We build axis modules for a large packaging-machine manufacturer, who reopens our contract at yearly price talks. We need an AC servo motor with a built-in optical encoder, 100,000 a year. It must drop into machines already in service, because a changed mount or amplifier would reopen everything, and it must suit steady line assembly.

The rating is 400 W on a three-phase 200 V amplifier: 1.27 N m continuously at 3,000 rpm, 4.46 N m peak, and 6,000 rpm top speed. The amplifier gives 2.7 A continuous and 9.3 A peak. The encoder is incremental, with 20-bit resolution, a 5 V supply and serial data. No brake is needed.

The mount is a 60 mm square flange with a 50 h7 pilot 3 mm high, and four 5.5 mm holes on a 70 mm circle for M5 cap screws put in from behind. The shaft is plain, 14 h6, and stands 30 mm out of the mounting face. Behind that face there is 110 mm of room. Nothing may stand more than 15 mm outside the flange's square, cable plugs aside. Mass is at most 1.5 kg.

The shaft carries 245 N sideways, 5 mm from its end, and 74 N pushing toward the motor. Bearings should last 20,000 hours at rated speed under both.

Machines are hosed down: IP65 with both plugs on, except where the shaft comes out. Air reaches 40 °C, and the motor may sit on a bare aluminium plate of only 250 x 250 x 6 mm. Both cables unplug at the motor; our four-way power plug is held by two M2 screws 17 mm apart, and the encoder plug latches.

The maker is a usual motor firm, with machining, grinding, moulding, presses, winding, resin work and board assembly in house. Regular suppliers cover castings, forgings, extrusions, sintered and welded parts, tube, springs, seals, fasteners, bearings, magnets, optics and coatings.

# The design

**What the ratings ask**

1.27 N m at 3,000 rpm is 1.27 × 314 = 399 W, so the drive is direct. With 2.7 A continuous and 9.3 A peak, the peak decides: I need at least 4.46 / 9.3 = 0.48 N m/A. The supply sets the other end: at 6,000 rpm a motor of 0.545 N m/A generates 0.545 × 628 / √3 = 198 V between lines, just under 200 V. The constant has to land in that narrow band.

The four M5 heads fix the outline. Their holes lie 35 mm from the axis and a head has a radius of 4.25 mm, so the body gets a channel in each corner with its floor on a 60.5 mm circle. That leaves 0.5 mm beside each head and room for a 56 mm stator.

**Copper in a 56 mm ring**

I take twelve slots and ten poles, a 37 mm stack and a 35.7 mm bore. At 36 mm the hot motor would miss both its peak torque and its continuous current; at 38 mm it would generate 203 V at 6,000 rpm. Each tooth carries 46 turns of 0.5 mm wire in nested layers, and four coils in series make a phase. I estimate 0.545 N m/A cold, still to be tested.

A one-piece stator would be simpler to hold, but the slots are too full for it. At the slot's mouth there is 2.56 mm from the tooth to the slot's middle. Four layers build 0.57 + 3 × 0.49 = 2.04 mm, and the liner adds 0.2. About 0.6 mm remains between neighbouring coils, while a needle that guides this wire is more than 1 mm wide. So the stator is twelve T segments, each wound in the open. A rib and groove in the yoke hook them into a ring.

One turn is about 100 mm long, so a coil has 4.6 m of wire: 0.0172 × 4.6 / 0.196 = 0.40 Ω. A phase has 1.6 Ω, and the winding loses 3 × 2.7² × 1.6 = 35 W cold, about 49 W hot. The current density is 2.7 / 0.196 = 14 A/mm², too much for coils standing in air. I cast slots, coil ends and connections in heat-conducting epoxy under vacuum. The price is that a failed winding can't be repaired.

The frame is shrunk over the segments with 0.09 mm of interference. Aluminium outgrows steel by 56 × 12e-6 × 80 = 0.05 mm at 100 °C, so about 0.04 mm still grips. A die-cast cup would save a joint, but 1° of draft along 61 mm takes 1.06 mm a side, and the wall at the flats is only 2 mm. An extruded 6063 length keeps its section, so the frame is extruded and bored, with two die-cast ends.

**Rotor and bearings**

Ten N48SH magnets, 3.05 mm thick, are bonded on flats of a laminated core. At 6,000 rpm each pulls outward with 0.0066 × 0.0157 × 628² = 41 N. A 0.15 mm stainless sleeve would carry all ten at about 12 MPa, so it can be that thin and leave a running gap of 0.35 mm.

The 14 mm shaft calls for a 15 mm bore in front, a 6202; a 6000 suits the rear. Their middles are 64 mm apart and the side load acts 30.5 mm in front of the first. That gives 245 × 94.7 / 64.2 = 361 N in front and 116 N behind. Bending at the shaft's grinding relief, 13.6 mm across, is 32 × 245 × 24 / (π × 13.6³) = 24 MPa. Tripled for the notch it is 72 MPa, against about 250 MPa that C45 bears in endless turning.

One bearing must locate the shaft, and the encoder decides which. The disc runs 0.25 mm from its reticle, 83.5 mm behind the mounting face. Located in front, a 70 K rise would shift it by 83.5 × 12e-6 × 70 = 0.07 mm. Located at the rear bearing, only 10 mm counts, and the shift is under 0.01 mm. So a retainer clamps the rear outer ring, and the front one slides under a 60 N wave washer. An O-ring in the front seat keeps that ring from creeping.

**Twenty bits on a 34 mm disc**

The track has 1,024 lines at 14 mm radius, 86 µm apart, and each period is divided by 1,024: 1,048,576 counts. With 4,096 lines the electronics would divide less, but the pitch would be 21 µm, and the beam's spread already blurs an edge by 17 µm across the gap. A separate encoder with its own bearings would add length, so the disc sits on a hub pressed onto the motor shaft. A chosen shim sets the gap. The disc is centred by its track while the shaft turns, and then bonded.

An aluminium base on three mounts carries the detector board on two dowels. A moulded ring holds the emitter over the disc, and the main board closes it against dust.

**Making 100,000 of them**

One motor takes 888 stator and 74 rotor laminations, so both are stamped from 0.5 mm electrical steel with bonding varnish. Flange, rear bracket and encoder base are A380 castings, drafted, with stock left for turning where they fit. Encoder cover, dust ring and tooth insulators are PBT-GF30; the cap is TPE, so that its bead strips off the core. Four headed M3 screws, 69 mm long, clamp both ends onto the frame. The shaft is turned and ground. Films, liners and the flat gasket are die-cut. Bearings, magnets, optics, O-rings, connectors and small screws are bought.

**Wires, seals and assembly**

Nothing electric turns, so no cable crosses the joint. A connection ring behind the coils links them and joins them to the power receptacle, and all of it is cast in. The earth lead leaves the resin through the rear bracket's floor and ends on a tag under its own screw. Four thin leads run from the encoder receptacle to a plug on the main board, looped so that the cover can be laid aside.

O-rings squeezed by 20% seal frame, ends and cover. The encoder receptacle has a gasket, and the power plug seals on the frame's flat, whose M2 threads are 17 mm apart.

The motor is built up round its shaft: rotor, rear bracket with its bearing, wound frame on a guide, flange, tie screws. The encoder follows from behind, and the cover closes it. For service, four screws open the encoder.

**Check against the brief**

- Continuous torque: not shown, as an estimate can't settle 1%. After hours at full load on the small plate a 36 mm stack would take 2.75 A for 1.27 N m; this one takes 2.75 × 36 / 37 = 2.68 A, against 2.7 A.
- Peak torque: not shown cold, at an estimated 4.89 N m. Hot, a 36 mm stack would give about 4.34 N m; this one gives 4.34 × 37 / 36 = 4.46 N m, with nothing to spare, and a stack half a sheet short gives 4.43 N m, a miss. The stack must grow to 38 mm, which needs field weakening at 6,000 rpm. Hot peak torque, hot continuous current and cold top speed must all be tested on samples with your amplifier before release.
- 6,000 rpm: to be tested. 198 V of 200 V leaves very little torque there. I need to know whether your amplifier weakens the field; if not, the magnets must lose less in heat.
- Encoder: 20 bits met as resolution. A disc 3 µm off centre alone errs by 44 arc seconds, against 1.2 for a count. 5 V supply and serial pair: met; the exchange with the amplifier is to be tested.
- Mount and shaft: met. The pilot's 49.98 mm and the shaft's 13.995 mm lie within h7 and h6; flange, holes and heights are drawn as asked. Length behind the face: met, 99.5 of 110 mm. Stand-out: met, 12.4 of 15 mm at the cap's crown. Mass: met, under 1.3 kg of 1.5 kg.
- Shaft loads: met, with 72 MPa in the shaft and 361 N on a bearing rated for 3,750 N at rest. An outward pull above 60 N would overcome the preload; the brief asks only for a push.
- Bearing life: fatigue gives (7,800 / 361)³ million turns, or 56,000 h, in front. Behind, the push and the preload add 134 N along the shaft, so the load counts as 0.56 × 116 + 1.65 × 134 = 286 N and gives (4,620 / 286)³ million turns, or 23,000 h. Met for each bearing taken alone, thinly behind; grease life in a hot housing is to be tested.
- IP65: to be tested, with both plugs on.
- 40 °C air: to be tested. I estimate 126 °C in the winding, where polyester liners are good for about 130 °C, and up to 102 °C at the main board, whose plug is rated for 105 °C. Both margins are thin; if samples run hotter, the liners must be polyimide, and the plug and its socket 125 °C types.
- Both cables unplug: met, by M2 threads 17 mm apart and catches for the latches. The contacts must still be checked against your plugs' drawings.
- Line assembly: to be tested. Setting the reticle, choosing the shim and centring the disc remain adjustments on every motor; their station times have to be worked out.
- Price: open. The cost must be added up from quotes before your price talks.

design.py (build123d, millimetres) builds the pieces and their assembly, and ends with product, the parts list, where each made piece names the folder of its shop programs. Its other words: bodies: what moves as one, the first standing still; joins: how the copies of a body hold; joints: a tree, each at 0 in the pose drawn; cables: drawn only; order: each copy with the way it comes from, and how far; show: about six seconds of the product at work; stands: false if it is held, hung or bolted down; mounted: what a wall, door or bench holds; in_place: wound, tied or threaded where it sits; yearly: how many are made in a year; spec: the ratings, loads, sizes and flows of such a product; drives: what moves each axis; tools: tool points with their payload; tolerances: datums, sizes and fits that matter, by piece. Part 1 of 2:

FILE: design.py
"""AC servo motor, 60 mm flange, 400 W, with a 20-bit optical encoder.

Pieces have z along the shaft, pointing to the rear, and y up. Names that end in _AT are depths behind the mounting face.
"""
import functools
import math

from build123d import *


# ---------------------------------------------------------------- outside
SIDE = 60
FLAT = 39  # width of a side between the corner channels
BARREL_D = 60.5  # floor of the corner channels
EDGE_R, ROOT_R = 1.5, 1.2
FLANGE_T, FLANGE_R = 6, 4
PILOT_D, PILOT_H = 50, 3
MOUNT_PCD, MOUNT_D = 70, 5.5
OPENING_D = 24
FRAME_AT, BRACKET_AT, COVER_AT, NOTCH_AT, LENGTH = 9.5, 70.5, 75.5, 93.5, 99.5
FRAME_L, BRACKET_L, COVER_L = BRACKET_AT - FRAME_AT, COVER_AT - BRACKET_AT, LENGTH - COVER_AT
TIE = (27, 16.5)  # tie screws and cover screws each repeat every quarter turn
COVER_SCREW = (26.5, -16)
TIE_CLEAR, HEAD_NOTCH_R, TIE_HEAD_AT = 3.4, 3.3, 73
PLUG_PITCH, PLUG_AT = 17, 60.8  # M2 threads for the power plug
PLUG_ROOM = 3.8  # they go through the wall, 3.3 long, and end in blind pockets of the potting so deep under the face
LABEL, LABEL_AT, LABEL_DROP = (34, 20), 35.3, 0.8
TAPE, TAPE_AT = (36, 9), 67
STICKER_D, STICKER_AT = 9, 88
FILM = 0.1

# ---------------------------------------------------------------- castings and fits
STOCK = 0.5  # left on the castings for turning
DRAFT, CORE_DRAFT, MOULD_DRAFT = 1, 3, 0.75
LEAD = 0.4  # lead-in chamfer
SLIP = 0.03  # a spigot is so much under its bore
CLEAR_M2, CLEAR_M25 = 2.2, 2.8
REACH = 42  # radius that clears the flange's corners
FRONT_BORE, REAR_BORE = 55, 56  # in the frame
SPIGOT_L, SPIGOT_WALL, SPIGOT_LEAD = 3.5, 2, 0.3  # 2.1 of a spigot bears in the frame
THIN_CORD, THICK_CORD, SQUEEZE, GROOVE_W = 1, 1.5, 0.2, 1.4  # O-ring cords; squeeze and groove width as parts of the cord
REBATE_W, REBATE_H = 1.3, THIN_CORD * (1 - SQUEEZE)  # in both ends of the frame, for the O-rings at the spigots' roots
FRONT_KEY, REAR_KEY, KEY_PLAY = (6, 1.8), (25, 2.2), 0.3  # keys of the potting clock flange and bracket: width, and depth in the spigot
BOSS_WALL, RIB, POCKET_FLOOR, EAR_CORE = 2.9, 2, 2.5, (4, 6.5)
FLOOR_AT, PAD_AT, LIP = 69.5, 73.5, (22.5, 1.5)  # the two faces of the rear bracket's floor; the lip before its bearing
WINDOW, WINDOW_AT, LEDGE = (19, 4.5), 66.4, (2, 1.5)  # in the frame, under the tape; width and depth of the ledges that seat the power receptacle
PLATE_AT, DECK_AT, RIM_H = 78, 81, 1  # the encoder base's plate; the bracket's rim stands so far over it
COVER_BORE, RECESS_D, BASE_HOLE_D, POST_D, SUNK_HEAD = 54, 48, 15, 6.5, (5.3, 1.5)
RETAINER_SCREWS = (17.5, (30, 150, 270))  # radius, angles
BASE_SCREWS = (19.6, (90, 210, 330))
EARTH_SCREW, EARTH_WAY = (13.3, 15.7), 2.05  # its place; the hole in the bracket's floor that the earth lead passes
RING_SCREWS = (20.5, (0, 180))
DETECTOR_SCREWS = (19.4, (227, 313))
TRACK_ROOM = ((4.3, -20), (14.4, 10.4), 1)  # under the detector board's lower tracks and solder joints: middle, size, depth
DOWELS, DOWEL, DOWEL_HOLE = (13, (230, 310)), (2.5, 4), 2.55  # they locate the detector board
DOWEL_SEAT = DOWEL[0] - 0.015  # reamed P7 for the m6 pins, which stand under the code disc and must stay tight when hot

# ---------------------------------------------------------------- cover and cap
COVER_WALL, COVER_RIM, COVER_FLAT = 2.2, 3, 35  # behind its rim the cover's sides narrow at the tie screws
NOTCH_CORNER, NOTCH_R = (22.8, -12.3), 2.5
SEAT_X, SEAT_Y, SEAT_AT = -10.3, 31.5, 87.5  # middle of the encoder receptacle's seat
SEAT_W = FLAT + 2 * SEAT_X
TAIL_WINDOW, SEAT_SCREW_PITCH, SEAT_PILOT = (6, 4.4), 13, (1.8, 5)
COVER_CORES = ((26.2, 14.2), 3, 19)  # place, diameter and depth of the pins that thin the corners
SEAT_CORE = ((-16.2, 27), 3.4)
CAP, CAP_R, CAP_WALL = (20, 21), 4.6, 1.2
CAP_TIERS = ((4, 1), (6, 32), (10, 3))  # height reached, and lean of the wall up to it
CAP_BLEND, DRIP = 2.3, (3, 0.9)
GASKET_T, GASKET_GAP, STOP_D = 1, 0.8, 4  # two stops under the receptacle set the gasket's squeeze
CAP_GRIP = 0.3  # the cap's mouth is so much under the receptacle's flange
CAP_BEAD = (0.3, 0.7)  # width and height of the bead that snaps under that flange
RECEPTACLE_FLANGE, RECEPTACLE_SHELL = 1.3, (12.5, 8.2, 6)
CATCH = (0.8, 3.5, 2, 1.8)  # for the plug's latches, on both ends of the shell: height, width, level over the flange, length of the ramp

# ---------------------------------------------------------------- stator
SLOTS, POLES = 12, 10
CORE_AT, STACK = 19.5, 37  # a stack is built to its height within half a sheet
SHEET = 0.5
SHEETS = round(STACK / SHEET)
STATOR_D, STATOR_BORE = REAR_BORE + 0.09, 35.7  # the frame is shrunk on, and still grips at 100 C
TOOTH_W, SHOE_W, SHOE_TIP = 5, 6.8, 18.2  # the shoe's width suits the magnets' crest, for low cogging
SLOT_IN, SLOT_OUT, SLOT_R = 18.9, 24.7, 0.3
LOCK_AT, LOCK_R, LOCK_TURN = 26.85, 0.55, 0.65  # rib and groove in the yoke lie so many degrees past the joint, and so hook into each other
PEG_X, PEG_D, PEG_L = 26.1, 1.4, 1.5
BED_T, BED_R, BED_POCKET = 2, 0.5, (3.4, 2.6, 1.2)  # the pocket has a floor
LINER_T, LINER_OVER, LINER_LEG = 0.2, BED_T - BED_R, 4.9  # it stands out of the core as far as the wire runs straight
FLAP_END, FLAP_PLAY = 19.6, 0.03  # the liner's flap covers the coil, so far from the middle of the slot: two films lie between the phases
GUIDE_H, GUIDE_LOW, GUIDE_R, GUIDE_W, LUG_W = 5.8, 4.8, 27, (8.8, 11.8), 2.2  # inner and outer coil guides; the next segment's rib slides past the outer one
PIN_X, PIN_Y, PIN_D, PIN_SUNK, PIN_L = 25.8, 2.3, 0.8, 2.2, 4.7  # on the longest stack the tips still pass the power receptacle
MOULDED_PLAY = 0.1  # of a peg or a pin in its moulded seat
LEAD_SLOT = 0.8  # in the outer guide: the wire's start comes up here from under the layers
WIRE_D, ENAMEL, WIRE_PITCH = 0.5, 0.025, 0.566  # IEC 60317 grade 2, class 200; the pitch is its largest diameter
NESTED, CROSSED = round(WIRE_PITCH * math.sqrt(3) / 2, 2), 0.58  # a layer lies in the grooves of the one below, and crosses it only at the drive end
LAYERS = (9, 9, 9, 9, 7, 4)  # 46 turns, of which the first and the last place hold a half each; the short layers lie at the yoke
RING_BOARD, RING_BOARD_AT = (37.2, 54.5, 1.2), CORE_AT + STACK + GUIDE_H  # bore, outside, thickness; 0.8 clear of the coils, and inside the pockets of the plug's screws
POWER_PITCH, FORK_Y = 4.2, 20.5
POWER_WAYS = [((k - 1.5) * POWER_PITCH, FORK_Y) for k in range(4)]  # U, V, W, earth: where the receptacle's forked tails are soldered
PAD_HOLE, PIN_HOLE, LEAD_D, SIGNAL_D = 1, 1.1, 1.1, 0.7
TIP_ROOM = (3.5, 1.5)  # in the potting, for the earth screw: diameter, depth
RESIN_BORE, RESIN_GAP, RESIN_NOSE = STATOR_BORE + 0.6, 0.4, 0.8  # the potting ends so far short of both spigots; inside the front one it stands further out

# ---------------------------------------------------------------- rotor
SHAFT_D, SHAFT_OUT = 14, 30
CENTRE_HOLE = (2, 3, 3)  # drill, 60 degree countersink, depth
FRONT_BEARING, FRONT_BEARING_AT = (15, 35, 11, 21.4), 0  # 6202: bore, outside, width, inner ring
REAR_BEARING = (10, 26, 8, 15.1)  # 6000
RETAINER_AT = PAD_AT + 0.15  # the rear bearing stands so far out of its seat, so that the retainer clamps it
REAR_BEARING_AT = RETAINER_AT - REAR_BEARING[2]
JOURNAL_AT, SHAFT_END_AT = -1, 80.5
HUB_SEAT_D, HUB_SEAT_AT, HUB_FIT = 8, RETAINER_AT - 0.2, 0.025  # the disc hub is pressed on
COLLAR_D, CORE_SEAT_D, NECK_D = 19, 16, 13
JOURNAL_FIT, JOURNAL_BAND = 0.004, 0.003  # k5: the middle of the band, and its half width
CORE_FIT, RELIEF = 0.06, (1.2, 0.2)
HUB_THREAD = (3, 7.5, 10)  # M3, tapped and drilled depth
ROTOR_FLATS, ROTOR_RIB_D, STACK_HOLES = 28.4, 30.8, (11.1, 2.5, 5)
MAGNET_L, MAGNET_W, MAGNET_CREST, MAGNET_EDGE = STACK - 0.4, 8.4, 8, 2.4  # shorter than the shortest stack
SLEEVE_D, SLEEVE_T, BOND = 35, 0.15, 0.1
MAGNET_R = SLEEVE_D / 2 - SLEEVE_T - BOND
BALANCE_T = 2  # thick enough to drill for balance
WAVE = (29, 34.6, 0.4, 1.7)  # for a 6202: bore, outside, sheet, fitted height (3 free: 60 N)
RETAINER = (22, 30, 1.5, 3.8)  # bore, outside, thickness, radius of a lobe

# ---------------------------------------------------------------- encoder
DETECTOR_BOARD = (9.8, 22, 0.8, (218, 322))  # inner and outer radius, thickness, from and to which angle
TRACK_R, LINES = 14, 1024  # 86 um from line to line; each period is divided by 1024
HEAD = (0, -TRACK_R)  # emitter, reticle and sensor lie on this line
SENSOR, RETICLE, OPTICAL_GAP = (4, 4, 0.9), (3.8, 3.8, 0.55), 0.25  # the gap lies between the chrome faces of reticle and disc
SENSOR_AT = DECK_AT + DETECTOR_BOARD[2]
DISC, DISC_AT = (12, 34, 1), SENSOR_AT + SENSOR[2] + RETICLE[2] + OPTICAL_GAP  # bore, outside, thickness
DISC_PLAY = 0.2  # all round its bore: the disc is centred by its track, to 3 um, before it is bonded
SHIM = (8.1, 14, 0.5)  # chosen from 0.2 to 0.8, in steps of 0.05, to set the optical gap
HUB_AT = RETAINER_AT + SHIM[2]
HUB_D, HUB_FLANGE, HUB_WEB_AT, HUB_END_AT = 13.5, (17.5, 1.3), 81.5, 85
DUST_RING, MAIN_BOARD_AT, MAIN_BOARD_T = (44.7, RECESS_D - 0.3), 86.5, 1.2
GATE_FLAT = 0.5  # depth of a flat on the dust ring, which keeps the gate's vestige off the bracket's recess
EMITTER, EMITTER_FLANGE, EMITTER_LEADS = (4.7, 5.3), (5.4, 0.3), (2.54, 2.2)  # TO-46 can with a collimating lens: diameter and height; pitch and length of the leads
BRIDGE_AT, BRIDGE_W, LED_SEAT_AT, LED_BOSS_D, RING_BOSS_D = 85.1, 6, 90.6, 7.2, 5
HEADER, HEADER_PITCH, HEADER_ROWS, HEADER_HOLE = (19.5, 293), 1.27, 5, 0.65
HEADER_NETS = ("GND", "+3V3", "POLE_U", "POLE_V", "POLE_W", "INDEX", "COS-", "COS+", "SIN-", "SIN+")
EMITTER_PADS = ((-6.5, -TRACK_R), (6.5, -TRACK_R))
BOARD_HOLE_D = 7.5
SOCKET, SOCKET_PLACE, SOCKET_PITCH = (4.05, 8.25, 4.25), (11, 9), 1.25  # JST SM04B-GHS: depth, width, height; its mouth looks to -x
LEAD_PLUG = (5.7, 6.25, 2.6)  # JST GHR-04V, without its latch


# ================================================================ helpers
UP = (Align.CENTER, Align.CENTER, Align.MIN)
DOWN = (Align.CENTER, Align.CENTER, Align.MAX)


def polar(radius, angle):
    return radius * math.cos(math.radians(angle)), radius * math.sin(math.radians(angle))


def on_circle(pattern):
    return [polar(pattern[0], angle) for angle in pattern[1]]


def quarters(point):
    x, y = point
    return [(x, y), (-y, x), (-x, -y), (y, -x)]


def lean(depth, angle):
    return depth * math.tan(math.radians(angle))


def section(points):
    """Half section (radius, z) of a round body."""
    with BuildSketch(Plane.XZ) as half:
        Polygon(*points, align=None)
    return half.sketch


def outside_of(contour, way):
    """What a turning tool takes away when it follows the contour, coming from the side of z that way names."""
    far = contour[0][1] + way * 2 * STOCK
    return section([*contour, (contour[-1][0], far), (contour[0][0], far)])


def inside_of(contour):
    """What a boring tool takes away when it follows the contour."""
    return section([*contour, (0, contour[-1][1]), (0, contour[0][1])])


def groove_cut(groove):
    radius, start, end = groove
    return section([(radius, start), (radius + 2, start), (radius + 2, end), (radius, end)])


def groove_for(bore, cord, start):
    """Floor radius, start and end of an O-ring's groove."""
    return bore / 2 - cord * (1 - SQUEEZE), start, start + cord * GROOVE_W


def spigot(bore, seat, way):
    """Contour of a spigot and the face that it stands on."""
    r, tip = (bore - SLIP) / 2, seat + way * SPIGOT_L
    return [(r - SPIGOT_WALL - STOCK, tip), (r - SPIGOT_LEAD, tip), (r, tip - way * SPIGOT_LEAD), (r, seat), (REACH, seat)]


def mouth(bore, face, way):
    """Contour of the frame's end: the O-ring's rebate, and the lead-in for the spigot."""
    r, floor = bore / 2, face + way * REBATE_H
    return [(r + REBATE_W, face - way * LEAD), (r + REBATE_W, floor), (r + SPIGOT_LEAD, floor), (r, floor + way * SPIGOT_LEAD)]


def keyway(key, floor, way):
    """The notch in the top of a cast spigot, open toward way."""
    with BuildPart() as notch:
        with BuildSketch(Plane.XY.offset(floor)):
            with Locations((0, SIDE / 2 - 4.5)):
                Rectangle(key[0] + KEY_PLAY, 9)
        extrude(amount=way * (SPIGOT_L + STOCK), taper=-2)
    return notch.part


def outline(z=0, grow=0, narrow=(), seat=False):
    """The body's section: a square with a channel in each corner. narrow: the quarters in which the tie screw's side is cut back."""
    half, barrel = SIDE / 2 + grow, BARREL_D / 2 + grow
    with BuildSketch(Plane.XY.offset(z)) as shape:
        Circle(barrel)
        for k in range(4):
            low, high = -FLAT / 2 - grow, (COVER_FLAT if k in narrow else FLAT) / 2 + grow
            with Locations(Rotation(0, 0, 90 * k)):
                with Locations((half, low)):
                    Rectangle(half, high - low, align=(Align.MAX, Align.MIN))
        Rectangle(2 * half, 2 * half, mode=Mode.INTERSECT)
        if seat:
            with Locations((-FLAT / 2 - grow, SEAT_Y + 2 * EDGE_R)):
                Rectangle(SEAT_W + 2 * grow, 4 * EDGE_R, align=(Align.MIN, Align.MAX))
        roots = [v for v in shape.vertices() if abs(math.hypot(v.X, v.Y) - barrel) < 0.01]
        edges = [v for v in shape.vertices() if math.hypot(v.X, v.Y) > barrel + 1 and v.Y < SEAT_Y]
        fillet(roots, ROOT_R - grow)
        fillet([v for v in shape.vertices() if any((v.center() - e.center()).length < 0.01 for e in edges)], EDGE_R + grow)
    return shape.sketch


def corner_notches(z, corner, radius):
    """Four rounded corners, each open toward its corner of the body."""
    x, y = corner
    with BuildSketch(Plane.XY.offset(z)) as notches:
        with PolarLocations(0, 4):
            with Locations((x + FLAT / 4, y + math.copysign(FLAT / 4, y))):
                RectangleRounded(FLAT / 2, FLAT / 2, radius)
    return notches.sketch


# ================================================================ front flange; z = 0 is the mounting face
WAVE_AT = FRONT_BEARING_AT - WAVE[3]
BOSS_END = FRONT_BEARING_AT + FRONT_BEARING[2]
FRONT_SEAT_R = FRONT_BEARING[1] / 2 + 0.01  # H7: this bearing slides
FLANGE_SPIGOT = spigot(FRONT_BORE, FRAME_AT, 1)
FLANGE_BORE = [(FRONT_SEAT_R + 2 * LEAD, BOSS_END + LEAD), (FRONT_SEAT_R, BOSS_END - LEAD), (FRONT_SEAT_R, WAVE_AT), (OPENING_D / 2, WAVE_AT), (OPENING_D / 2, -PILOT_H - LEAD)]
FLANGE_FACE = [(PILOT_D / 2 - 2 * LEAD, -PILOT_H - LEAD), (PILOT_D / 2 - 0.01, -PILOT_H + LEAD), (PILOT_D / 2 - 0.01, 0), (REACH, 0)]
CREEP_GROOVE = (FRONT_SEAT_R + THIN_CORD * (1 - SQUEEZE), BOSS_END - 3 - THIN_CORD * GROOVE_W, BOSS_END - 3)  # its O-ring keeps the sliding ring from turning in the aluminium
MOUNT_HOLES = quarters(polar(MOUNT_PCD / 2, 45))


@functools.cache
def flange_casting():
    seat, tip = FRAME_AT + STOCK, FRAME_AT + SPIGOT_L + STOCK
    boss, wall, rim = FRONT_SEAT_R + BOSS_WALL, FRONT_BORE / 2 - SPIGOT_WALL, FRONT_BORE / 2 + STOCK
    with BuildPart() as casting:
        with BuildSketch(Plane.XY.offset(-STOCK)):
            RectangleRounded(SIDE, SIDE, FLANGE_R)
        extrude(amount=FLANGE_T + STOCK, taper=DRAFT)
        extrude(outline(-STOCK), amount=seat + STOCK, taper=DRAFT)
        revolve(section([(0, -PILOT_H), (PILOT_D / 2 + STOCK - 0.1, -PILOT_H), (PILOT_D / 2 + STOCK, -STOCK), (0, -STOCK)]), Axis.Z)
        revolve(section([(0, seat), (boss, seat), (boss - 0.1, BOSS_END), (0, BOSS_END)]), Axis.Z)
        revolve(section([(wall, seat), (rim, seat), (rim - 0.1, tip), (wall + 0.2, tip)]), Axis.Z)
        add(keyway(FRONT_KEY, FRAME_AT + SPIGOT_L - FRONT_KEY[1] - KEY_PLAY, 1), mode=Mode.SUBTRACT)
        with BuildSketch(Plane.XY.offset(seat)) as pockets:  # between four ribs
            Circle(wall - 0.1)
            Circle(boss + 0.1, mode=Mode.SUBTRACT)
            with PolarLocations(0, 2, 45, 180):
                Rectangle(SIDE, RIB, mode=Mode.SUBTRACT)
            fillet(pockets.vertices(), 1.5)
        extrude(amount=POCKET_FLOOR - seat, taper=CORE_DRAFT, mode=Mode.SUBTRACT)
        with BuildSketch(Plane.XY.offset(seat)):  # thins the corners that take no screw
            with Locations(*quarters(COVER_SCREW)):
                Circle(EAR_CORE[0] / 2)
        extrude(amount=-EAR_CORE[1], taper=CORE_DRAFT, mode=Mode.SUBTRACT)
        fillet([e for e in casting.edges().filter_by_position(Axis.Z, POCKET_FLOOR, POCKET_FLOOR)], 0.9)
        core, mouth = FRONT_SEAT_R - STOCK / 2, OPENING_D / 2
        revolve(inside_of([(core, BOSS_END), (core - lean(BOSS_END, 2), WAVE_AT + STOCK), (mouth - STOCK, WAVE_AT + STOCK), (mouth - STOCK + 0.1, -PILOT_H + 0.8), (mouth + 0.3, -PILOT_H)]), Axis.Z, mode=Mode.SUBTRACT)
    return casting.part


def make_front_flange():
    with BuildPart() as flange:
        add(flange_casting())
        revolve(outside_of(FLANGE_SPIGOT, 1), Axis.Z, mode=Mode.SUBTRACT)
        revolve(inside_of(FLANGE_BORE), Axis.Z, mode=Mode.SUBTRACT)
        revolve(inside_of([(CREEP_GROOVE[0], z) for z in CREEP_GROOVE[1:]]), Axis.Z, mode=Mode.SUBTRACT)
        revolve(outside_of(FLANGE_FACE, -1), Axis.Z, mode=Mode.SUBTRACT)
        with Locations(*[Location(p, (180, 0, 0)) for p in MOUNT_HOLES]):
            CounterSinkHole(MOUNT_D / 2, MOUNT_D / 2 + 0.3, counter_sink_angle=90)
        with Locations(*[Location(p, (180, 0, 0)) for p in quarters(TIE)]):
            CounterSinkHole(1.5, 1.8, counter_sink_angle=90)  # M3
    return flange.part


# ================================================================ frame; z = 0 is its front end
FRAME_STEP = CORE_AT - FRAME_AT  # the stator stops here
FRAME_BORE = [*mouth(REAR_BORE, FRAME_L, -1), (REAR_BORE / 2, FRAME_STEP), (FRONT_BORE / 2, FRAME_STEP), (FRONT_BORE / 2, 0)]
FRAME_MOUTH = mouth(FRONT_BORE, 0, 1)
PLUG_HOLES = [(x, SIDE / 2, PLUG_AT - FRAME_AT) for x in (-PLUG_PITCH / 2, PLUG_PITCH / 2)]
WINDOW_PLANE = Plane((0, SIDE / 2, WINDOW_AT - FRAME_AT), x_dir=(1, 0, 0), z_dir=(0, 1, 0))
WINDOW_CUTS = ((WINDOW[0] + 2 * LEDGE[0], LEDGE[1]), (WINDOW[0], 4.2))  # length, depth


def make_frame():
    with BuildPart() as frame:
        extrude(outline(), amount=FRAME_L)
        revolve(inside_of(FRAME_BORE), Axis.Z, mode=Mode.SUBTRACT)
        revolve(inside_of(FRAME_MOUTH), Axis.Z, mode=Mode.SUBTRACT)
        with Locations(*quarters(TIE)):
            Hole(TIE_CLEAR / 2)
        with Locations(*[Location(p, (-90, 0, 0)) for p in PLUG_HOLES]):
            CounterSinkHole(1, 1.15, PLUG_ROOM + 1, counter_sink_angle=90)  # M2
        for length, depth in WINDOW_CUTS:
            with BuildSketch(WINDOW_PLANE):
                SlotOverall(length, WINDOW[1])
            extrude(amount=-depth, mode=Mode.SUBTRACT)
    return frame.part


TIE_L, TIE_THREAD, TIE_SHANK, TIE_HEAD, TIE_SOCKET = 69, 10, 2.7, (5.6, 2.4), (2, 1.5)  # M3, longer than stock screws; the plain shank has the pitch diameter
TIE_CROWN = [(TIE_HEAD[0] / 2 - 0.2, 0), (TIE_HEAD[0] / 2, 0.2), *[(TIE_HEAD[0] / 2 - 1.3 + x, TIE_HEAD[1] - 1.3 + z) for x, z in (polar(1.3, a) for a in range(0, 91, 15))], (0, TIE_HEAD[1])]


def make_tie_screw():
    with BuildPart() as screw:
        revolve(section([(0, -TIE_L), (1.1, -TIE_L), (1.5, 0.4 - TIE_L), (1.5, TIE_THREAD - TIE_L), (TIE_SHANK / 2, TIE_THREAD - TIE_L), (TIE_SHANK / 2, 0), *TIE_CROWN[:2], (TIE_HEAD[0] / 2, TIE_HEAD[1]), TIE_CROWN[-1]]), Axis.Z)
        fillet(screw.edges().sort_by(Axis.Z)[-1], 1.3)
        with BuildSketch(Plane.XY.offset(TIE_HEAD[1])):
            RegularPolygon(TIE_SOCKET[0] / 2, 6, major_radius=False)
        extrude(amount=-TIE_SOCKET[1], mode=Mode.SUBTRACT)
    return screw.part


# ================================================================ rear bracket; z = 0 lies on the frame
BRACKET_FLOOR, PAD, RIM, TIE_SEAT = FLOOR_AT - BRACKET_AT, PAD_AT - BRACKET_AT, DECK_AT + RIM_H - BRACKET_AT, TIE_HEAD_AT - BRACKET_AT
REAR_SEAT_R, REAR_SEAT_FLOOR = REAR_BEARING[1] / 2, REAR_BEARING_AT - BRACKET_AT
RIM_R, RECESS_R = COVER_BORE / 2 - 0.25, RECESS_D / 2
BRACKET_SPIGOT = spigot(REAR_BORE, 0, -1)
BRACKET_RIM = [(RECESS_R - 2 * STOCK, RIM), (RIM_R - 2 * LEAD, RIM), (RIM_R, RIM - 2 * LEAD), (RIM_R, BRACKET_L), (REACH, BRACKET_L)]
COVER_GROOVE = groove_for(COVER_BORE, THICK_CORD, BRACKET_L + 1)
BRACKET_BORE = [(RECESS_R + 2 * LEAD, RIM + LEAD), (RECESS_R, RIM - LEAD), (RECESS_R, PAD), (REAR_SEAT_R + LEAD, PAD), (REAR_SEAT_R, PAD - LEAD), (REAR_SEAT_R, REAR_SEAT_FLOOR), (LIP[0] / 2, REAR_SEAT_FLOOR), (LIP[0] / 2, REAR_SEAT_FLOOR - LIP[1] - LEAD)]
BRACKET_THREADS = [*on_circle(RETAINER_SCREWS), *on_circle(BASE_SCREWS), EARTH_SCREW]


@functools.cache
def bracket_casting():
    tip, rim, wall, top = -SPIGOT_L - STOCK, REAR_BORE / 2 + STOCK, REAR_BORE / 2 - SPIGOT_WALL, RIM + STOCK
    boss, nose, core, recess = REAR_SEAT_R + BOSS_WALL - STOCK, REAR_SEAT_FLOOR - LIP[1], REAR_SEAT_R - STOCK / 2, RECESS_R - STOCK / 2
    with BuildPart() as casting:
        extrude(outline(-STOCK), amount=BRACKET_L + 2 * STOCK, taper=DRAFT)
        extrude(corner_notches(BRACKET_L + STOCK, (TIE[0] - HEAD_NOTCH_R, TIE[1] - HEAD_NOTCH_R), HEAD_NOTCH_R), amount=TIE_SEAT - BRACKET_L - STOCK, taper=DRAFT, mode=Mode.SUBTRACT)
        revolve(section([(0, nose), (boss, nose), (boss + 0.3, BRACKET_FLOOR), (wall, BRACKET_FLOOR), (wall + 0.2, tip), (rim - 0.1, tip), (rim, -STOCK), (0, -STOCK)]), Axis.Z)
        fillet(casting.edges().filter_by_position(Axis.Z, BRACKET_FLOOR, BRACKET_FLOOR), 0.5)
        add(keyway(REAR_KEY, BRACKET_FLOOR, -1), mode=Mode.SUBTRACT)
        revolve(section([(0, BRACKET_L), (RIM_R + STOCK, BRACKET_L), (RIM_R + STOCK - 0.2, top), (0, top)]), Axis.Z)
        revolve(inside_of([
            (recess, top), (recess - lean(RIM - PAD, 2.5), PAD + STOCK), (core, PAD + STOCK), (core - lean(REAR_BEARING[2], 2.5), REAR_SEAT_FLOOR + STOCK),
            (LIP[0] / 2 - STOCK + 0.1, REAR_SEAT_FLOOR + STOCK), (LIP[0] / 2 - STOCK, nose)]), Axis.Z, mode=Mode.SUBTRACT)
    return casting.part


def make_rear_bracket():
    with BuildPart() as bracket:
        add(bracket_casting())
        revolve(outside_of(BRACKET_SPIGOT, -1), Axis.Z, mode=Mode.SUBTRACT)
        revolve(outside_of(BRACKET_RIM, 1), Axis.Z, mode=Mode.SUBTRACT)
        revolve(groove_cut(COVER_GROOVE), Axis.Z, mode=Mode.SUBTRACT)
        revolve(inside_of(BRACKET_BORE), Axis.Z, mode=Mode.SUBTRACT)
        with Locations(*quarters(TIE)):
            Hole(TIE_CLEAR / 2)
        with Locations(*quarters(COVER_SCREW), *BRACKET_THREADS):
            Hole(1.25)  # M2.5
        with Locations(POWER_WAYS[-1]):
            Hole(EARTH_WAY / 2)
    return bracket.part


# ================================================================ encoder base; z = 0 stands on the floor of the bracket's recess
PLATE, DECK, BASE_R = PLATE_AT - PAD_AT, DECK_AT - PAD_AT, (RECESS_D - SLIP) / 2
BASE_DECK = [(BASE_HOLE_D / 2 - STOCK, DECK), (BASE_R - LEAD / 2, DECK), (BASE_R, DECK - LEAD / 2), (BASE_R, PLATE - LEAD)]
BASE_FEET = [(BASE_HOLE_D / 2, 0), (BASE_R + STOCK, 0)]
BASE_LEAD_IN = [(BASE_R - 2 * LEAD, PLATE - LEAD), (BASE_R + LEAD, PLATE + 2 * LEAD)]
BASE_THREADS = on_circle(RING_SCREWS) + on_circle(DETECTOR_SCREWS)


@functools.cache
def base_casting():
    with BuildPart() as casting:
        revolve(section([(BASE_HOLE_D / 2 + 0.1, PLATE), (BASE_R + STOCK - 0.1, PLATE), (BASE_R + STOCK, DECK + STOCK), (BASE_HOLE_D / 2 - 0.1, DECK + STOCK)]), Axis.Z)
        with BuildSketch(Plane.XY.offset(PLATE)):  # three mounts, with air between them
            with Locations(*on_circle(BASE_SCREWS)):
                Circle(POST_D / 2 + 0.1)
        extrude(amount=-PLATE - STOCK, taper=2)
        with BuildSketch(Plane.XY.offset(DECK + STOCK)) as room:
            with Locations(TRACK_ROOM[0]):
                Rectangle(*TRACK_ROOM[1])
            Circle(DETECTOR_BOARD[1], mode=Mode.INTERSECT)
            fillet(room.vertices(), 1)
        extrude(amount=-TRACK_ROOM[2] - STOCK, taper=CORE_DRAFT, mode=Mode.SUBTRACT)
    return casting.part


def make_encoder_base():
    with BuildPart() as base:
        add(base_casting())
        revolve(section([*BASE_DECK, (REACH, PLATE - LEAD), (REACH, DECK + 2 * STOCK), (BASE_DECK[0][0], DECK + 2 * STOCK)]), Axis.Z, mode=Mode.SUBTRACT)
        revolve(outside_of(BASE_FEET, -1), Axis.Z, mode=Mode.SUBTRACT)
        revolve(outside_of(BASE_LEAD_IN, -1), Axis.Z, mode=Mode.SUBTRACT)
        with Locations(*[(x, y, DECK) for x, y in on_circle(BASE_SCREWS)]):
            CounterBoreHole(CLEAR_M25 / 2, SUNK_HEAD[0] / 2, SUNK_HEAD[1])
        with Locations(*BASE_THREADS):
            Hole(1)  # M2
        with Locations(*on_circle(DOWELS)):
            Hole(DOWEL_SEAT / 2)
    return base.part


# ================================================================ encoder cover; z = 0 is its mouth
SEAT_PLANE = Plane((SEAT_X, SEAT_Y, SEAT_AT - COVER_AT), x_dir=(1, 0, 0), z_dir=(0, 1, 0))
SEAT_SCREWS = [(0, -SEAT_SCREW_PITCH / 2), (0, SEAT_SCREW_PITCH / 2)]


def seat_openings():
    """The window for the receptacle's tail, and the holes for its two screws."""
    with BuildPart() as openings:
        with BuildSketch(SEAT_PLANE):
            RectangleRounded(*TAIL_WINDOW, 1)
        extrude(amount=-8, taper=1)
        with BuildSketch(SEAT_PLANE):
            with Locations(*SEAT_SCREWS):
                Circle(SEAT_PILOT[0] / 2)
        extrude(amount=-SEAT_PILOT[1], taper=0.5)
    return openings.part


def make_encoder_cover():
    notch, floor = NOTCH_AT - COVER_AT, COVER_L - COVER_WALL
    with BuildPart() as room:
        with BuildSketch():
            Circle(COVER_BORE / 2)
        extrude(amount=floor, taper=MOULD_DRAFT)
        wall = (NOTCH_CORNER[0] - COVER_WALL, NOTCH_CORNER[1] + COVER_WALL)
        extrude(corner_notches(floor, wall, NOTCH_R + COVER_WALL), amount=notch - COVER_L, taper=1, mode=Mode.SUBTRACT)
    with BuildPart() as cover:
        extrude(outline(narrow=(0, 2, 3), seat=True), amount=COVER_L, taper=MOULD_DRAFT)
        fillet(cover.edges().group_by(Axis.Z)[-1], 0.9)
        extrude(outline(), amount=COVER_RIM, taper=MOULD_DRAFT)
        split(bisect_by=SEAT_PLANE, keep=Keep.BOTTOM)
        extrude(corner_notches(COVER_L, NOTCH_CORNER, NOTCH_R), amount=notch - COVER_L, taper=1, mode=Mode.SUBTRACT)
        add(room.part, mode=Mode.SUBTRACT)
        revolve(inside_of([(COVER_BORE / 2 + LEAD, 0), (COVER_BORE / 2 - LEAD, 2 * LEAD)]), Axis.Z, mode=Mode.SUBTRACT)
        with BuildSketch():
            with Locations(*quarters(COVER_SCREW)):
                Circle(CLEAR_M25 / 2 + lean(notch, 0.5))
        extrude(amount=notch, taper=0.5, mode=Mode.SUBTRACT)
        with BuildSketch():
            with Locations(*[p for k, p in enumerate(quarters(COVER_CORES[0])) if k != 1]):
                Circle(COVER_CORES[1] / 2)
            with Locations(SEAT_CORE[0]):
                Circle(SEAT_CORE[1] / 2)
        extrude(amount=COVER_CORES[2], taper=MOULD_DRAFT, mode=Mode.SUBTRACT)
        add(seat_openings(), mode=Mode.SUBTRACT)
    return cover.part


def cap_form(wall):
    """The cap's two tiers, or with a wall the room in them."""
    with BuildPart() as form:
        with BuildSketch() as foot:
            RectangleRounded(CAP[0] - 2 * wall, CAP[1] - 2 * wall, CAP_R - wall)
        face, low = foot.face(), 0
        for high, angle in CAP_TIERS:
            high -= wall if high == CAP_TIERS[-1][0] else wall / 4
            extrude(face, amount=high - low, dir=(0, 0, 1), taper=angle)
            face, low = form.faces().sort_by(Axis.Z)[-1], high
        for level, radius in ((3, CAP_BLEND - wall), (2, CAP_BLEND + wall), (1, CAP_BLEND - wall)):
            height = CAP_TIERS[level - 1][0] - (wall if level == 3 else wall / 4)
            fillet(form.edges().filter_by_position(Axis.Z, height - 0.01, height + 0.01).filter_by(Plane.XY), radius)
    return form.part


def make_cap():
    top, bead = CAP_TIERS[-1][0], CAP_WALL + CAP_BEAD[0]
    with BuildPart() as cap:
        add(cap_form(0))
        with BuildSketch(Plane.XZ):  # the drip on its crown
            with BuildLine():
                drip = Spline((0, top + DRIP[1]), (DRIP[0] / 2, top + DRIP[1] / 2.5), (DRIP[0], top), tangents=((1, 0), (1, -0.1)))
                Polyline(drip @ 1, (0, top), drip @ 0)
            make_face()
        revolve(axis=Axis.Z)
        add(cap_form(CAP_WALL), mode=Mode.SUBTRACT)
        with BuildSketch():  # the bead
            RectangleRounded(CAP[0] - CAP_WALL, CAP[1] - CAP_WALL, CAP_R - CAP_WALL / 2)
            RectangleRounded(CAP[0] - 2 * bead, CAP[1] - 2 * bead, CAP_R - bead, mode=Mode.SUBTRACT)
        extrude(amount=CAP_BEAD[1])
        chamfer(cap.faces().sort_by(Axis.Z)[0].inner_wires()[0].edges(), 0.45)
    return cap.part


RECEPTACLE_FOOT = (CAP[0] - 2 * CAP_WALL + CAP_GRIP, CAP[1] - 2 * CAP_WALL + CAP_GRIP, CAP_R - CAP_WALL + CAP_GRIP / 2)
GASKET = (RECEPTACLE_FOOT[0] - 1.6, RECEPTACLE_FOOT[1] - 1.6, RECEPTACLE_FOOT[2])  # clear of the cap's bead


def make_receptacle_gasket():
    with BuildPart() as gasket:
        with BuildSketch():
            RectangleRounded(*GASKET)
            RectangleRounded(*TAIL_WINDOW, 1, mode=Mode.SUBTRACT)
            with Locations(*[(0, math.copysign(GASKET[1] / 2, y)) for _, y in SEAT_SCREWS]):
                SlotCenterToCenter(GASKET[1] - SEAT_SCREW_PITCH, STOP_D + 0.4, rotation=90, mode=Mode.SUBTRACT)
        extrude(amount=GASKET_T)
    return gasket.part


def make_film(width, height, radius):
    with BuildPart() as film:
        with BuildSketch():
            RectangleRounded(width, height, radius)
        extrude(amount=FILM)
    return film.part


def make_rating_label():
    return make_film(*LABEL, 1)


def make_sealing_tape():
    return make_film(*TAPE, 0.5)


def make_sticker():
    return make_ring(0, STICKER_D, FILM)


def make_ring(bore, outside, height):
    with BuildPart() as ring:
        with BuildSketch():
            Circle(outside / 2)
            if bore:
                Circle(bore / 2, mode=Mode.SUBTRACT)
        extrude(amount=height)
    return ring.part


# ================================================================ stator; a tooth lies on +x, and the origin is on the motor's axis
HALF_PITCH = 180 / SLOTS


def make_stator_lamination():
    side = [(SLOT_OUT, lean(SLOT_OUT, HALF_PITCH)), (SLOT_OUT, TOOTH_W / 2), (SLOT_IN, TOOTH_W / 2), (SHOE_TIP, SHOE_W / 2), (STATOR_BORE / 2 - 1, SHOE_W / 2)]
    side = [polar(SIDE / 2, HALF_PITCH), *side]
    with BuildPart() as lamination:
        with BuildSketch() as flat:
            Polygon(*side, *[(x, -y) for x, y in reversed(side)], align=None)
            Circle(STATOR_D / 2, mode=Mode.INTERSECT)
            Circle(STATOR_BORE / 2, mode=Mode.SUBTRACT)
            fillet([v for v in flat.vertices() if abs(abs(v.Y) - TOOTH_W / 2) < 0.01 and v.X > SLOT_IN + 1], SLOT_R)
            with Locations(polar(LOCK_AT, LOCK_TURN + HALF_PITCH)):
                Circle(LOCK_R - 0.02)
            with Locations(polar(LOCK_AT, LOCK_TURN - HALF_PITCH)):
                Circle(LOCK_R, mode=Mode.SUBTRACT)
            with Locations((PEG_X, 0)):
                Circle(PEG_D / 2, mode=Mode.SUBTRACT)
        extrude(amount=SHEET)
    return lamination.part


@functools.cache
def make_tooth_insulator():
    with BuildPart() as insulator:
        with BuildSketch(Plane.YZ.offset(SLOT_IN - BED_R)) as bed:
            Rectangle(TOOTH_W, BED_T, align=(Align.CENTER, Align.MIN))
            fillet(bed.vertices().group_by(Axis.Y)[-1], BED_R)
        extrude(amount=SLOT_OUT - SLOT_IN + 2 * BED_R)
        with BuildSketch(Plane.XY.offset(BED_T)):
            with Locations(((SLOT_IN + SLOT_OUT) / 2, 0)):
                RectangleRounded(*BED_POCKET[:2], 0.5)
        extrude(amount=-BED_POCKET[2], taper=1, mode=Mode.SUBTRACT)
        with BuildSketch():  # inner guide
            with Locations((SLOT_IN, 0)):
                Rectangle(3, GUIDE_W[0], align=(Align.MAX, Align.CENTER))
            Circle(STATOR_BORE / 2 + 0.1, mode=Mode.SUBTRACT)
        extrude(amount=GUIDE_H, taper=0.5)
        with BuildSketch():  # outer guide, low between the two lugs that carry the connection ring
            with Locations((SLOT_OUT, 0)):
                Rectangle(4, GUIDE_W[1], align=(Align.MIN, Align.CENTER))
            Circle(GUIDE_R, mode=Mode.INTERSECT)
        extrude(amount=GUIDE_H, taper=0.5)
        with Locations((PIN_X, 0, GUIDE_LOW)):
            Box(4, GUIDE_W[1] - 2 * LUG_W, GUIDE_H, align=(Align.CENTER, Align.CENTER, Align.MIN), mode=Mode.SUBTRACT)
        with Locations((PIN_X, -PIN_Y, GUIDE_LOW), (PIN_X, PIN_Y, GUIDE_LOW)):
            Hole((PIN_D + MOULDED_PLAY) / 2, PIN_SUNK)
        with Locations((SLOT_OUT, 0, BED_T)):
            Box(2 * LEAD_SLOT, LEAD_SLOT, GUIDE_H, align=(Align.CENTER, Align.CENTER, Align.MIN), mode=Mode.SUBTRACT)
        with Locations((PEG_X, 0)):
            Cylinder((PEG_D - MOULDED_PLAY) / 2, PEG_L, align=(Align.CENTER, Align.CENTER, Align.MAX))
        chamfer(insulator.edges().group_by(Axis.Z)[0], 0.2)
    return insulator.part


LINER_L = STACK + 2 * LINER_OVER


def beside_middle(x, gap):
    """The point at x that lies gap short of the middle of the slot."""
    return x, lean(x, HALF_PITCH) - gap / math.cos(math.radians(HALF_PITCH))


@functools.cache
def make_slot_liner():
    """Film along shoe, tooth and yoke, and back over the coil. Its flap is held open while the tooth is wound."""
    x0, x1, y0, t = SLOT_IN, SLOT_OUT, TOOTH_W / 2, LINER_T
    outer = [(x0, LINER_LEG), (x0, y0), (x1, y0), beside_middle(x1, FLAP_PLAY), beside_middle(FLAP_END, FLAP_PLAY)]
    inner = [(x0 + t, LINER_LEG), (x0 + t, y0 + t), (x1 - t, y0 + t), beside_middle(x1 - t, FLAP_PLAY + t), beside_middle(FLAP_END + polar(t, HALF_PITCH)[1], FLAP_PLAY + t)]
    with BuildPart() as liner:
        with BuildSketch() as fold:
            Polygon(*outer, *reversed(inner), align=None)
            for corners, radius in ((inner, t), (outer, 2 * t)):
                fillet([fold.vertices().sort_by_distance(corner)[0] for corner in corners[1:-1]], radius)
        extrude(amount=LINER_L / 2, both=True)
    return liner.part


COIL_EYE = (STACK + 2 * BED_T, TOOTH_W + 2 * LINER_T)
COIL_PLACES = [(layer, WIRE_PITCH * (0.5 + k + layer % 2 / 2)) for layer, count in enumerate(LAYERS) for k in range(count)[::(-1) ** layer]]  # of each turn: its layer, and its distance from the yoke's side


def coil_path():
    """The wire's start, and then each straight length with the radius and the rise of the corner after it; z = 0 is the side toward the yoke."""
    long, short = (size - 2 * BED_R for size in COIL_EYE)
    path = []
    for (layer, z), (next_layer, next_z) in zip(COIL_PLACES, COIL_PLACES[1:]):
        radius, next_radius = (BED_R + WIRE_PITCH / 2 + k * NESTED for k in (layer, next_layer))
        side, rise, climb = long + layer * (CROSSED - NESTED), next_z - z, next_radius - radius
        if layer == next_layer:
            path += [(short, radius, 0), (side, radius, rise / 2), (short, radius, rise / 2), (side, radius, 0)]
        elif abs(rise) < WIRE_PITCH:  # at a guide it climbs into the next layer
            path += [(short, radius, 0), (side, radius, rise), (short + climb, radius, 0), (side, next_radius, 0)]
        else:  # it passes back over a short layer
            path += [(short, radius, 0), (side + CROSSED, radius, 0), (short, next_radius, rise), (side + CROSSED - climb, next_radius, 0)]
    path[0] = (short / 2, *path[0][1:])  # it starts at the slot in the guide
    return ((COIL_EYE[0] + WIRE_PITCH) / 2, 0, WIRE_PITCH / 2), path


def make_coil():
    start, path = coil_path()
    place, way = Vector(start), Vector(0, 1, 0)
    with BuildPart() as coil:
        with BuildLine() as wire:
            for length, radius, rise in path:
                side, left = Line(place, place + way * length), Vector(-way.Y, way.X)
                corner = Plane(side @ 1 + left * radius, x_dir=-left, z_dir=(0, 0, 1))
                bend = [corner.from_local_coords((*polar(radius, angle), rise * angle / 90)) for angle in range(0, 91, 15)]
                if rise:
                    Spline(bend, tangents=(way, left))
                else:
                    TangentArc(bend[0], bend[-1], tangent=way)
                place, way = bend[-1], left
        with BuildSketch(Plane(start, z_dir=(0, 1, 0))):
            Circle(WIRE_D / 2 + ENAMEL)
        sweep(path=wire.wire(), clean=False)
    return coil.part


def coil_room():
    """What the four full and the two short layers take up, with the bed and the film inside them."""
    with BuildPart() as room:
        for layers, width in ((4, SLOT_OUT - SLOT_IN - LINER_T + 0.1), (len(LAYERS), LAYERS[-2] * WIRE_PITCH)):
            build, more = WIRE_PITCH + (layers - 1) * NESTED, (layers - 1) * (CROSSED - NESTED)
            with BuildSketch(Plane.XY.offset(-LINER_T - 0.1)):
                with Locations((-more / 2, 0)):
                    RectangleRounded(COIL_EYE[0] + 2 * build + more, COIL_EYE[1] + 2 * build, BED_R + build)
            extrude(amount=width + LINER_T + 0.1)
    return room.part


def make_terminal_pin():
    return make_ring(0, PIN_D, PIN_L)


TEETH = [Rotation(0, 0, 360 / SLOTS * k) for k in range(SLOTS)]
FLIP = Rotation(180, 0, 0)
COIL_PLACE = Plane((SLOT_OUT - LINER_T, 0, STACK / 2), x_dir=(0, 0, 1), z_dir=(-1, 0, 0)).location
LINER_PLACES = [Pos(0, 0, STACK / 2), Pos(0, 0, STACK / 2) * FLIP]
INSULATOR_PLACES = [FLIP, Pos(0, 0, STACK)]
PIN_PLACES = [(tooth * Pos(PIN_X, y)).position for tooth in TEETH for y in (-PIN_Y, PIN_Y)]
PINS_AT = [(p.X, p.Y, CORE_AT + STACK + GUIDE_LOW - PIN_SUNK) for p in PIN_PLACES] + [(x, y, RING_BOARD_AT) for x, y in POWER_WAYS[:3]]  # the coils' ends, and U, V and W


def make_stator_potting():
    """Heat-conducting resin, cast under vacuum in one shot between a mandrel and two plugs, which seal on the frame's registers and form the keys.
    z = 0 is the mounting face. It also fills the coils, the pockets under them and the gap round the receptacle."""
    front, rear, end, bore = FRAME_AT + SPIGOT_L + RESIN_GAP, BRACKET_AT - SPIGOT_L - RESIN_GAP, CORE_AT + STACK, RESIN_BORE / 2
    nose, key_top = FRONT_BORE / 2 - SPIGOT_WALL - RESIN_GAP, BRACKET_AT - SPIGOT_L + REAR_KEY[1]
    with BuildPart() as potting:
        revolve(section([(bore, front - RESIN_NOSE), (nose, front - RESIN_NOSE), (nose, front), (FRONT_BORE / 2, front), (FRONT_BORE / 2, CORE_AT), (bore, CORE_AT)]), Axis.Z)
        revolve(section([(bore, end), (REAR_BORE / 2, end), (REAR_BORE / 2, rear), (bore, rear)]), Axis.Z)
        with BuildSketch(Plane.XY.offset(front)):  # the flange's key
            with Locations((0, nose - 1)):
                Rectangle(FRONT_KEY[0], 5, align=(Align.CENTER, Align.MIN))
            Circle(FRONT_BORE / 2, mode=Mode.INTERSECT)
        extrude(amount=-RESIN_GAP - FRONT_KEY[1])
        with BuildSketch(Plane.XY.offset(rear)):  # the bracket's key, round the receptacle
            Rectangle(REAR_KEY[0], SIDE / 2, align=(Align.CENTER, Align.MIN))
            Circle(REAR_BORE / 2, mode=Mode.INTERSECT)
            Circle(bore, mode=Mode.SUBTRACT)
        extrude(amount=key_top - rear)
        with BuildSketch(Plane.XY.offset(CORE_AT - LINER_OVER)):  # the slots, which liners and coils fill
            RegularPolygon(SLOT_OUT, SLOTS, major_radius=False, rotation=HALF_PITCH)
            RegularPolygon(SLOT_IN - 0.1, SLOTS, major_radius=False, rotation=HALF_PITCH, mode=Mode.SUBTRACT)
        extrude(amount=LINER_L, mode=Mode.SUBTRACT)
        with BuildSketch(Plane.XY.offset(CORE_AT)):  # their openings, between the shoes
            RegularPolygon(SLOT_IN - 0.1, SLOTS, major_radius=False, rotation=HALF_PITCH)
            Circle(bore, mode=Mode.SUBTRACT)
            with PolarLocations(0, SLOTS):
                Rectangle(SLOT_IN, SHOE_W, align=(Align.MIN, Align.CENTER), mode=Mode.SUBTRACT)
        extrude(amount=STACK)
        with Locations(*[Pos(0, 0, CORE_AT) * tooth * COIL_PLACE for tooth in TEETH]):
            add(coil_room(), mode=Mode.SUBTRACT)
        with Locations(*[Pos(0, 0, CORE_AT) * tooth * place for tooth in TEETH for place in INSULATOR_PLACES]):
            add(make_tooth_insulator(), mode=Mode.SUBTRACT)
        with Locations((0, 0, RING_BOARD_AT)):
            add(make_ring(*RING_BOARD), mode=Mode.SUBTRACT)
        with Locations(*PINS_AT):
            Cylinder((PIN_D + MOULDED_PLAY) / 2, PIN_L, align=UP, mode=Mode.SUBTRACT)
        with Locations(*[tooth * Pos(SLOT_OUT, 0, RING_BOARD_AT) for tooth in TEETH]):  # the ways of each coil's two ends
            Box(3.2, 2.6 * PIN_Y, GUIDE_H - GUIDE_LOW, align=DOWN, mode=Mode.SUBTRACT)
            Box(2 * LEAD_SLOT, LEAD_SLOT, GUIDE_H - BED_T, align=DOWN, mode=Mode.SUBTRACT)
        with BuildSketch(Plane(POWER)):  # the receptacle, its tails and the earth lead
            SlotOverall(*WINDOW)
        extrude(amount=-POWER_BODY, mode=Mode.SUBTRACT)
        with Locations(*[(x, FORK_Y - FORK[2], WINDOW_AT) for x, _ in POWER_WAYS]):
            Box(FORK[0], POWER_BODY, FORK[1], align=(Align.CENTER, Align.MIN, Align.CENTER), mode=Mode.SUBTRACT)
        with Locations((*POWER_WAYS[-1], key_top)):
            Hole(LEAD_D / 2 + 0.05, key_top - WINDOW_AT)
        with Locations((*EARTH_SCREW, key_top)):  # room for the earth screw's tip
            Hole(TIP_ROOM[0] / 2, TIP_ROOM[1])
        with Locations(*[Location((x, y, PLUG_AT), (-90, 0, 0)) for x, y, _ in PLUG_HOLES]):
            Hole(1.1, PLUG_ROOM)
    return potting.part.solids().sort_by(SortBy.VOLUME)[-1]


def make_connection_ring():
    with BuildPart() as ring:
        add(make_ring(*RING_BOARD))
        with Locations(*[place[:2] for place in PINS_AT]):
            Hole(PIN_HOLE / 2)
    return ring.part


# ================================================================ rotor
CORE_FROM, CORE_TO = CORE_AT - BALANCE_T, CORE_AT + STACK + BALANCE_T

GROUND = [  # diameter, from, to
    (SHAFT_D - 0.005, -SHAFT_OUT, JOURNAL_AT - RELIEF[0]),
    (FRONT_BEARING[0] + JOURNAL_FIT, JOURNAL_AT, BOSS_END - RELIEF[0]),
    (REAR_BEARING[0] + JOURNAL_FIT, REAR_BEARING_AT + RELIEF[0], HUB_SEAT_AT),
    (HUB_SEAT_D + HUB_FIT, HUB_SEAT_AT + RELIEF[0], SHAFT_END_AT),
]
RELIEFS = [(d / 2 - RELIEF[1], start, start + RELIEF[0]) for d, start in ((SHAFT_D, JOURNAL_AT - RELIEF[0]), (FRONT_BEARING[0], BOSS_END - RELIEF[0]), (REAR_BEARING[0], REAR_BEARING_AT), (HUB_SEAT_D, HUB_SEAT_AT))]


def shaft_contours(stock=0):
    """The shaft from each end up to its collar, with so much stock on the ground faces."""
    out, front, rear, hub = (d / 2 + stock for d, *_ in GROUND)
    collar, core, neck, c = COLLAR_D / 2, (CORE_SEAT_D + CORE_FIT) / 2, NECK_D / 2, LEAD
    return (
        [(out - c - stock, -SHAFT_OUT), (out, -SHAFT_OUT + c + stock), (out, JOURNAL_AT), (front - c / 2 - stock, JOURNAL_AT), (front, JOURNAL_AT + c / 2 + stock), (front, BOSS_END), (collar - c, BOSS_END), (collar, BOSS_END + c), (collar, CORE_FROM)],
        [(hub - c - stock, SHAFT_END_AT), (hub, SHAFT_END_AT - c - stock), (hub, HUB_SEAT_AT), (rear - c - stock, HUB_SEAT_AT), (rear, HUB_SEAT_AT - c - stock), (rear, REAR_BEARING_AT), (neck - c / 2, REAR_BEARING_AT), (neck, REAR_BEARING_AT - c / 2), (neck, CORE_TO + 1), (core - c, CORE_TO + 1), (core, CORE_TO), (core, CORE_FROM), (collar, CORE_FROM)],
    )


def make_shaft():
    front, rear = shaft_contours()
    with BuildPart() as shaft:
        revolve(section([(0, -SHAFT_OUT), *front, *rear[-2::-1], (0, SHAFT_END_AT)]), Axis.Z)  # the core's seat is knurled
        for relief in RELIEFS:
            revolve(groove_cut(relief), Axis.Z, mode=Mode.SUBTRACT)
        with Locations(Location((0, 0, -SHAFT_OUT), (180, 0, 0))):
            CounterSinkHole(CENTRE_HOLE[0] / 2, CENTRE_HOLE[1] / 2, CENTRE_HOLE[2], counter_sink_angle=60)
        with Locations((0, 0, SHAFT_END_AT)):
            CounterSinkHole(HUB_THREAD[0] / 2, 2, HUB_THREAD[1], counter_sink_angle=60)
            Hole(1.25, HUB_THREAD[2])
    return shaft.part


def make_rotor_lamination():
    with BuildPart() as lamination:
        with BuildSketch():
            Circle(ROTOR_RIB_D / 2)
            with PolarLocations(ROTOR_FLATS / 2, POLES):  # a flat for each magnet, between ribs
                Rectangle(3, MAGNET_W + 0.1, align=(Align.MIN, Align.CENTER), mode=Mode.SUBTRACT)
            Circle(CORE_SEAT_D / 2, mode=Mode.SUBTRACT)
            with PolarLocations(STACK_HOLES[0], STACK_HOLES[2]):
                Circle(STACK_HOLES[1] / 2, mode=Mode.SUBTRACT)
        extrude(amount=SHEET)
    return lamination.part


def make_magnet():
    foot, crest = ROTOR_FLATS / 2, math.sqrt(MAGNET_R**2 - (MAGNET_CREST / 2) ** 2)
    with BuildPart() as magnet:
        with BuildSketch():
            with BuildLine():  # a round crest between two bevelled edges
                arc = ThreePointArc((crest, -MAGNET_CREST / 2), (MAGNET_R, 0), (crest, MAGNET_CREST / 2))
                Polyline(arc @ 1, (foot + MAGNET_EDGE, MAGNET_W / 2), (foot, MAGNET_W / 2), (foot, -MAGNET_W / 2), (foot + MAGNET_EDGE, -MAGNET_W / 2), arc @ 0)
            make_face()
        extrude(amount=MAGNET_L)
    return magnet.part


def make_balancing_ring():
    return make_ring(CORE_SEAT_D + 2 * CORE_FIT, 2 * MAGNET_R, BALANCE_T)


def make_magnet_sleeve():
    return make_ring(SLEEVE_D - 2 * SLEEVE_T, SLEEVE_D, CORE_TO - CORE_FROM)


def make_bearing_retainer():
    bore, outside, thick, lobe = RETAINER
    with BuildPart() as retainer:
        with BuildSketch() as flat:
            Circle(outside / 2)
            with Locations(*on_circle(RETAINER_SCREWS)):
                Circle(lobe)
            fillet([v for v in flat.vertices() if abs(math.hypot(v.X, v.Y) - outside / 2) < 0.01 and abs(v.Y) > 0.01], 4)
            Circle(bore / 2, mode=Mode.SUBTRACT)
            with Locations(*on_circle(RETAINER_SCREWS)):
                Circle(CLEAR_M25 / 2, mode=Mode.SUBTRACT)
        extrude(amount=thick)
    return retainer.part


# ================================================================ encoder
HUB_L, HUB_SEAT = HUB_END_AT - HUB_AT, DISC_AT - HUB_AT  # z = 0 bears on the shim, and through it on the rear bearing's inner ring
HUB_FRONT = [(HUB_D / 2 - LEAD / 2, 0), (HUB_D / 2, LEAD / 2), (HUB_D / 2, HUB_SEAT - HUB_FLANGE[1]), (HUB_FLANGE[0] / 2, HUB_SEAT - HUB_FLANGE[1]), (HUB_FLANGE[0] / 2, HUB_SEAT)]
HUB_REAR = [(DISC[0] / 2 - DISC_PLAY - LEAD, HUB_L), (DISC[0] / 2 - DISC_PLAY, HUB_L - LEAD), (DISC[0] / 2 - DISC_PLAY, HUB_SEAT), (HUB_FLANGE[0] / 2, HUB_SEAT)]
HUB_BORE = [(HUB_SEAT_D / 2 + LEAD, 0), (HUB_SEAT_D / 2, LEAD), (HUB_SEAT_D / 2, HUB_WEB_AT - HUB_AT), (TIE_CLEAR / 2, HUB_WEB_AT - HUB_AT), (TIE_CLEAR / 2, HUB_L)]


def make_disc_hub():
    with BuildPart() as hub:
        revolve(section([*HUB_FRONT, *HUB_REAR[-2::-1], *HUB_BORE[::-1]]), Axis.Z)
    return hub.part


def make_dust_ring():
    """z = 0 stands on the encoder base; the main board closes it."""
    high, bridge, seat = MAIN_BOARD_AT - DECK_AT, BRIDGE_AT - DECK_AT, LED_SEAT_AT - DECK_AT
    bore, outside = DUST_RING[0] / 2, DUST_RING[1] / 2
    with BuildPart() as ring:
        revolve(section([(bore + 0.05, 0), (outside, 0), (outside - 0.1, high), (bore - 0.05, high)]), Axis.Z)
        split(bisect_by=Plane((outside - GATE_FLAT, 0, 0), z_dir=(1, 0, lean(1, DRAFT))), keep=Keep.BOTTOM)
        with BuildSketch(Plane.XY.offset(high)):
            with Locations(*on_circle(RING_SCREWS)):
                Circle(RING_BOSS_D / 2 + 0.1)
        extrude(amount=-high, taper=1)
        with BuildSketch(Plane.XY.offset(bridge)):  # the emitter's holder reaches in over the disc
            with Locations(HEAD):
                Circle(LED_BOSS_D / 2 + 0.1)
                Rectangle(BRIDGE_W, bore + 0.5 - TRACK_R, align=(Align.CENTER, Align.MAX))
        extrude(amount=high - bridge)
        with Locations((*HEAD, high)):
            Cone(LED_BOSS_D / 2 + 0.1, LED_BOSS_D / 2, seat - high, align=(Align.CENTER, Align.CENTER, Align.MIN))
            Hole((EMITTER[0] + MOULDED_PLAY) / 2)
        with Locations(*on_circle(RING_SCREWS)):
            Hole(CLEAR_M2 / 2 + 0.1)
    return ring.part


HEADER_PLACE = Rotation(0, 0, HEADER[1]) * Pos(HEADER[0], 0)
HEADER_PINS = [(side * HEADER_PITCH / 2, ((HEADER_ROWS - 1) / 2 - k) * HEADER_PITCH) for k in range(HEADER_ROWS) for side in (-1, 1)]


def make_detector_board():
    inner, outer, thick, (start, end) = DETECTOR_BOARD
    with BuildPart() as board:
        with BuildSketch() as flat:
            Polygon((0, 0), polar(SIDE, start), polar(SIDE, end), align=None)
            Circle(outer, mode=Mode.INTERSECT)
            Circle(inner, mode=Mode.SUBTRACT)
            fillet(flat.vertices(), 1)
        extrude(amount=thick)
        with Locations(*on_circle(DETECTOR_SCREWS)):
            Hole(CLEAR_M2 / 2)
        with Locations(*on_circle(DOWELS)):
            Hole(DOWEL_HOLE / 2)
        with Locations(HEADER_PLACE):
            with Locations(*HEADER_PINS):
                Hole(HEADER_HOLE / 2)
    return board.part


def make_main_board():
    with BuildPart() as board:
        add(make_ring(BOARD_HOLE_D, DUST_RING[1], MAIN_BOARD_T))
        with Locations(HEAD):
            Hole(LED_BOSS_D / 2 + 0.4)
        with Locations(*on_circle(RING_SCREWS)):
            Hole(CLEAR_M2 / 2)
        with Locations(*EMITTER_PADS):
            Hole(PAD_HOLE / 2)
        with Locations(HEADER_PLACE):
            with Locations(*HEADER_PINS):
                Hole(HEADER_HOLE / 2)
    return board.part


# ================================================================ bought parts
PAN_HEADS = {2: (4, 1.6), 2.2: (4.2, 1.8), 2.5: (5, 2.1)}  # ISO 7045
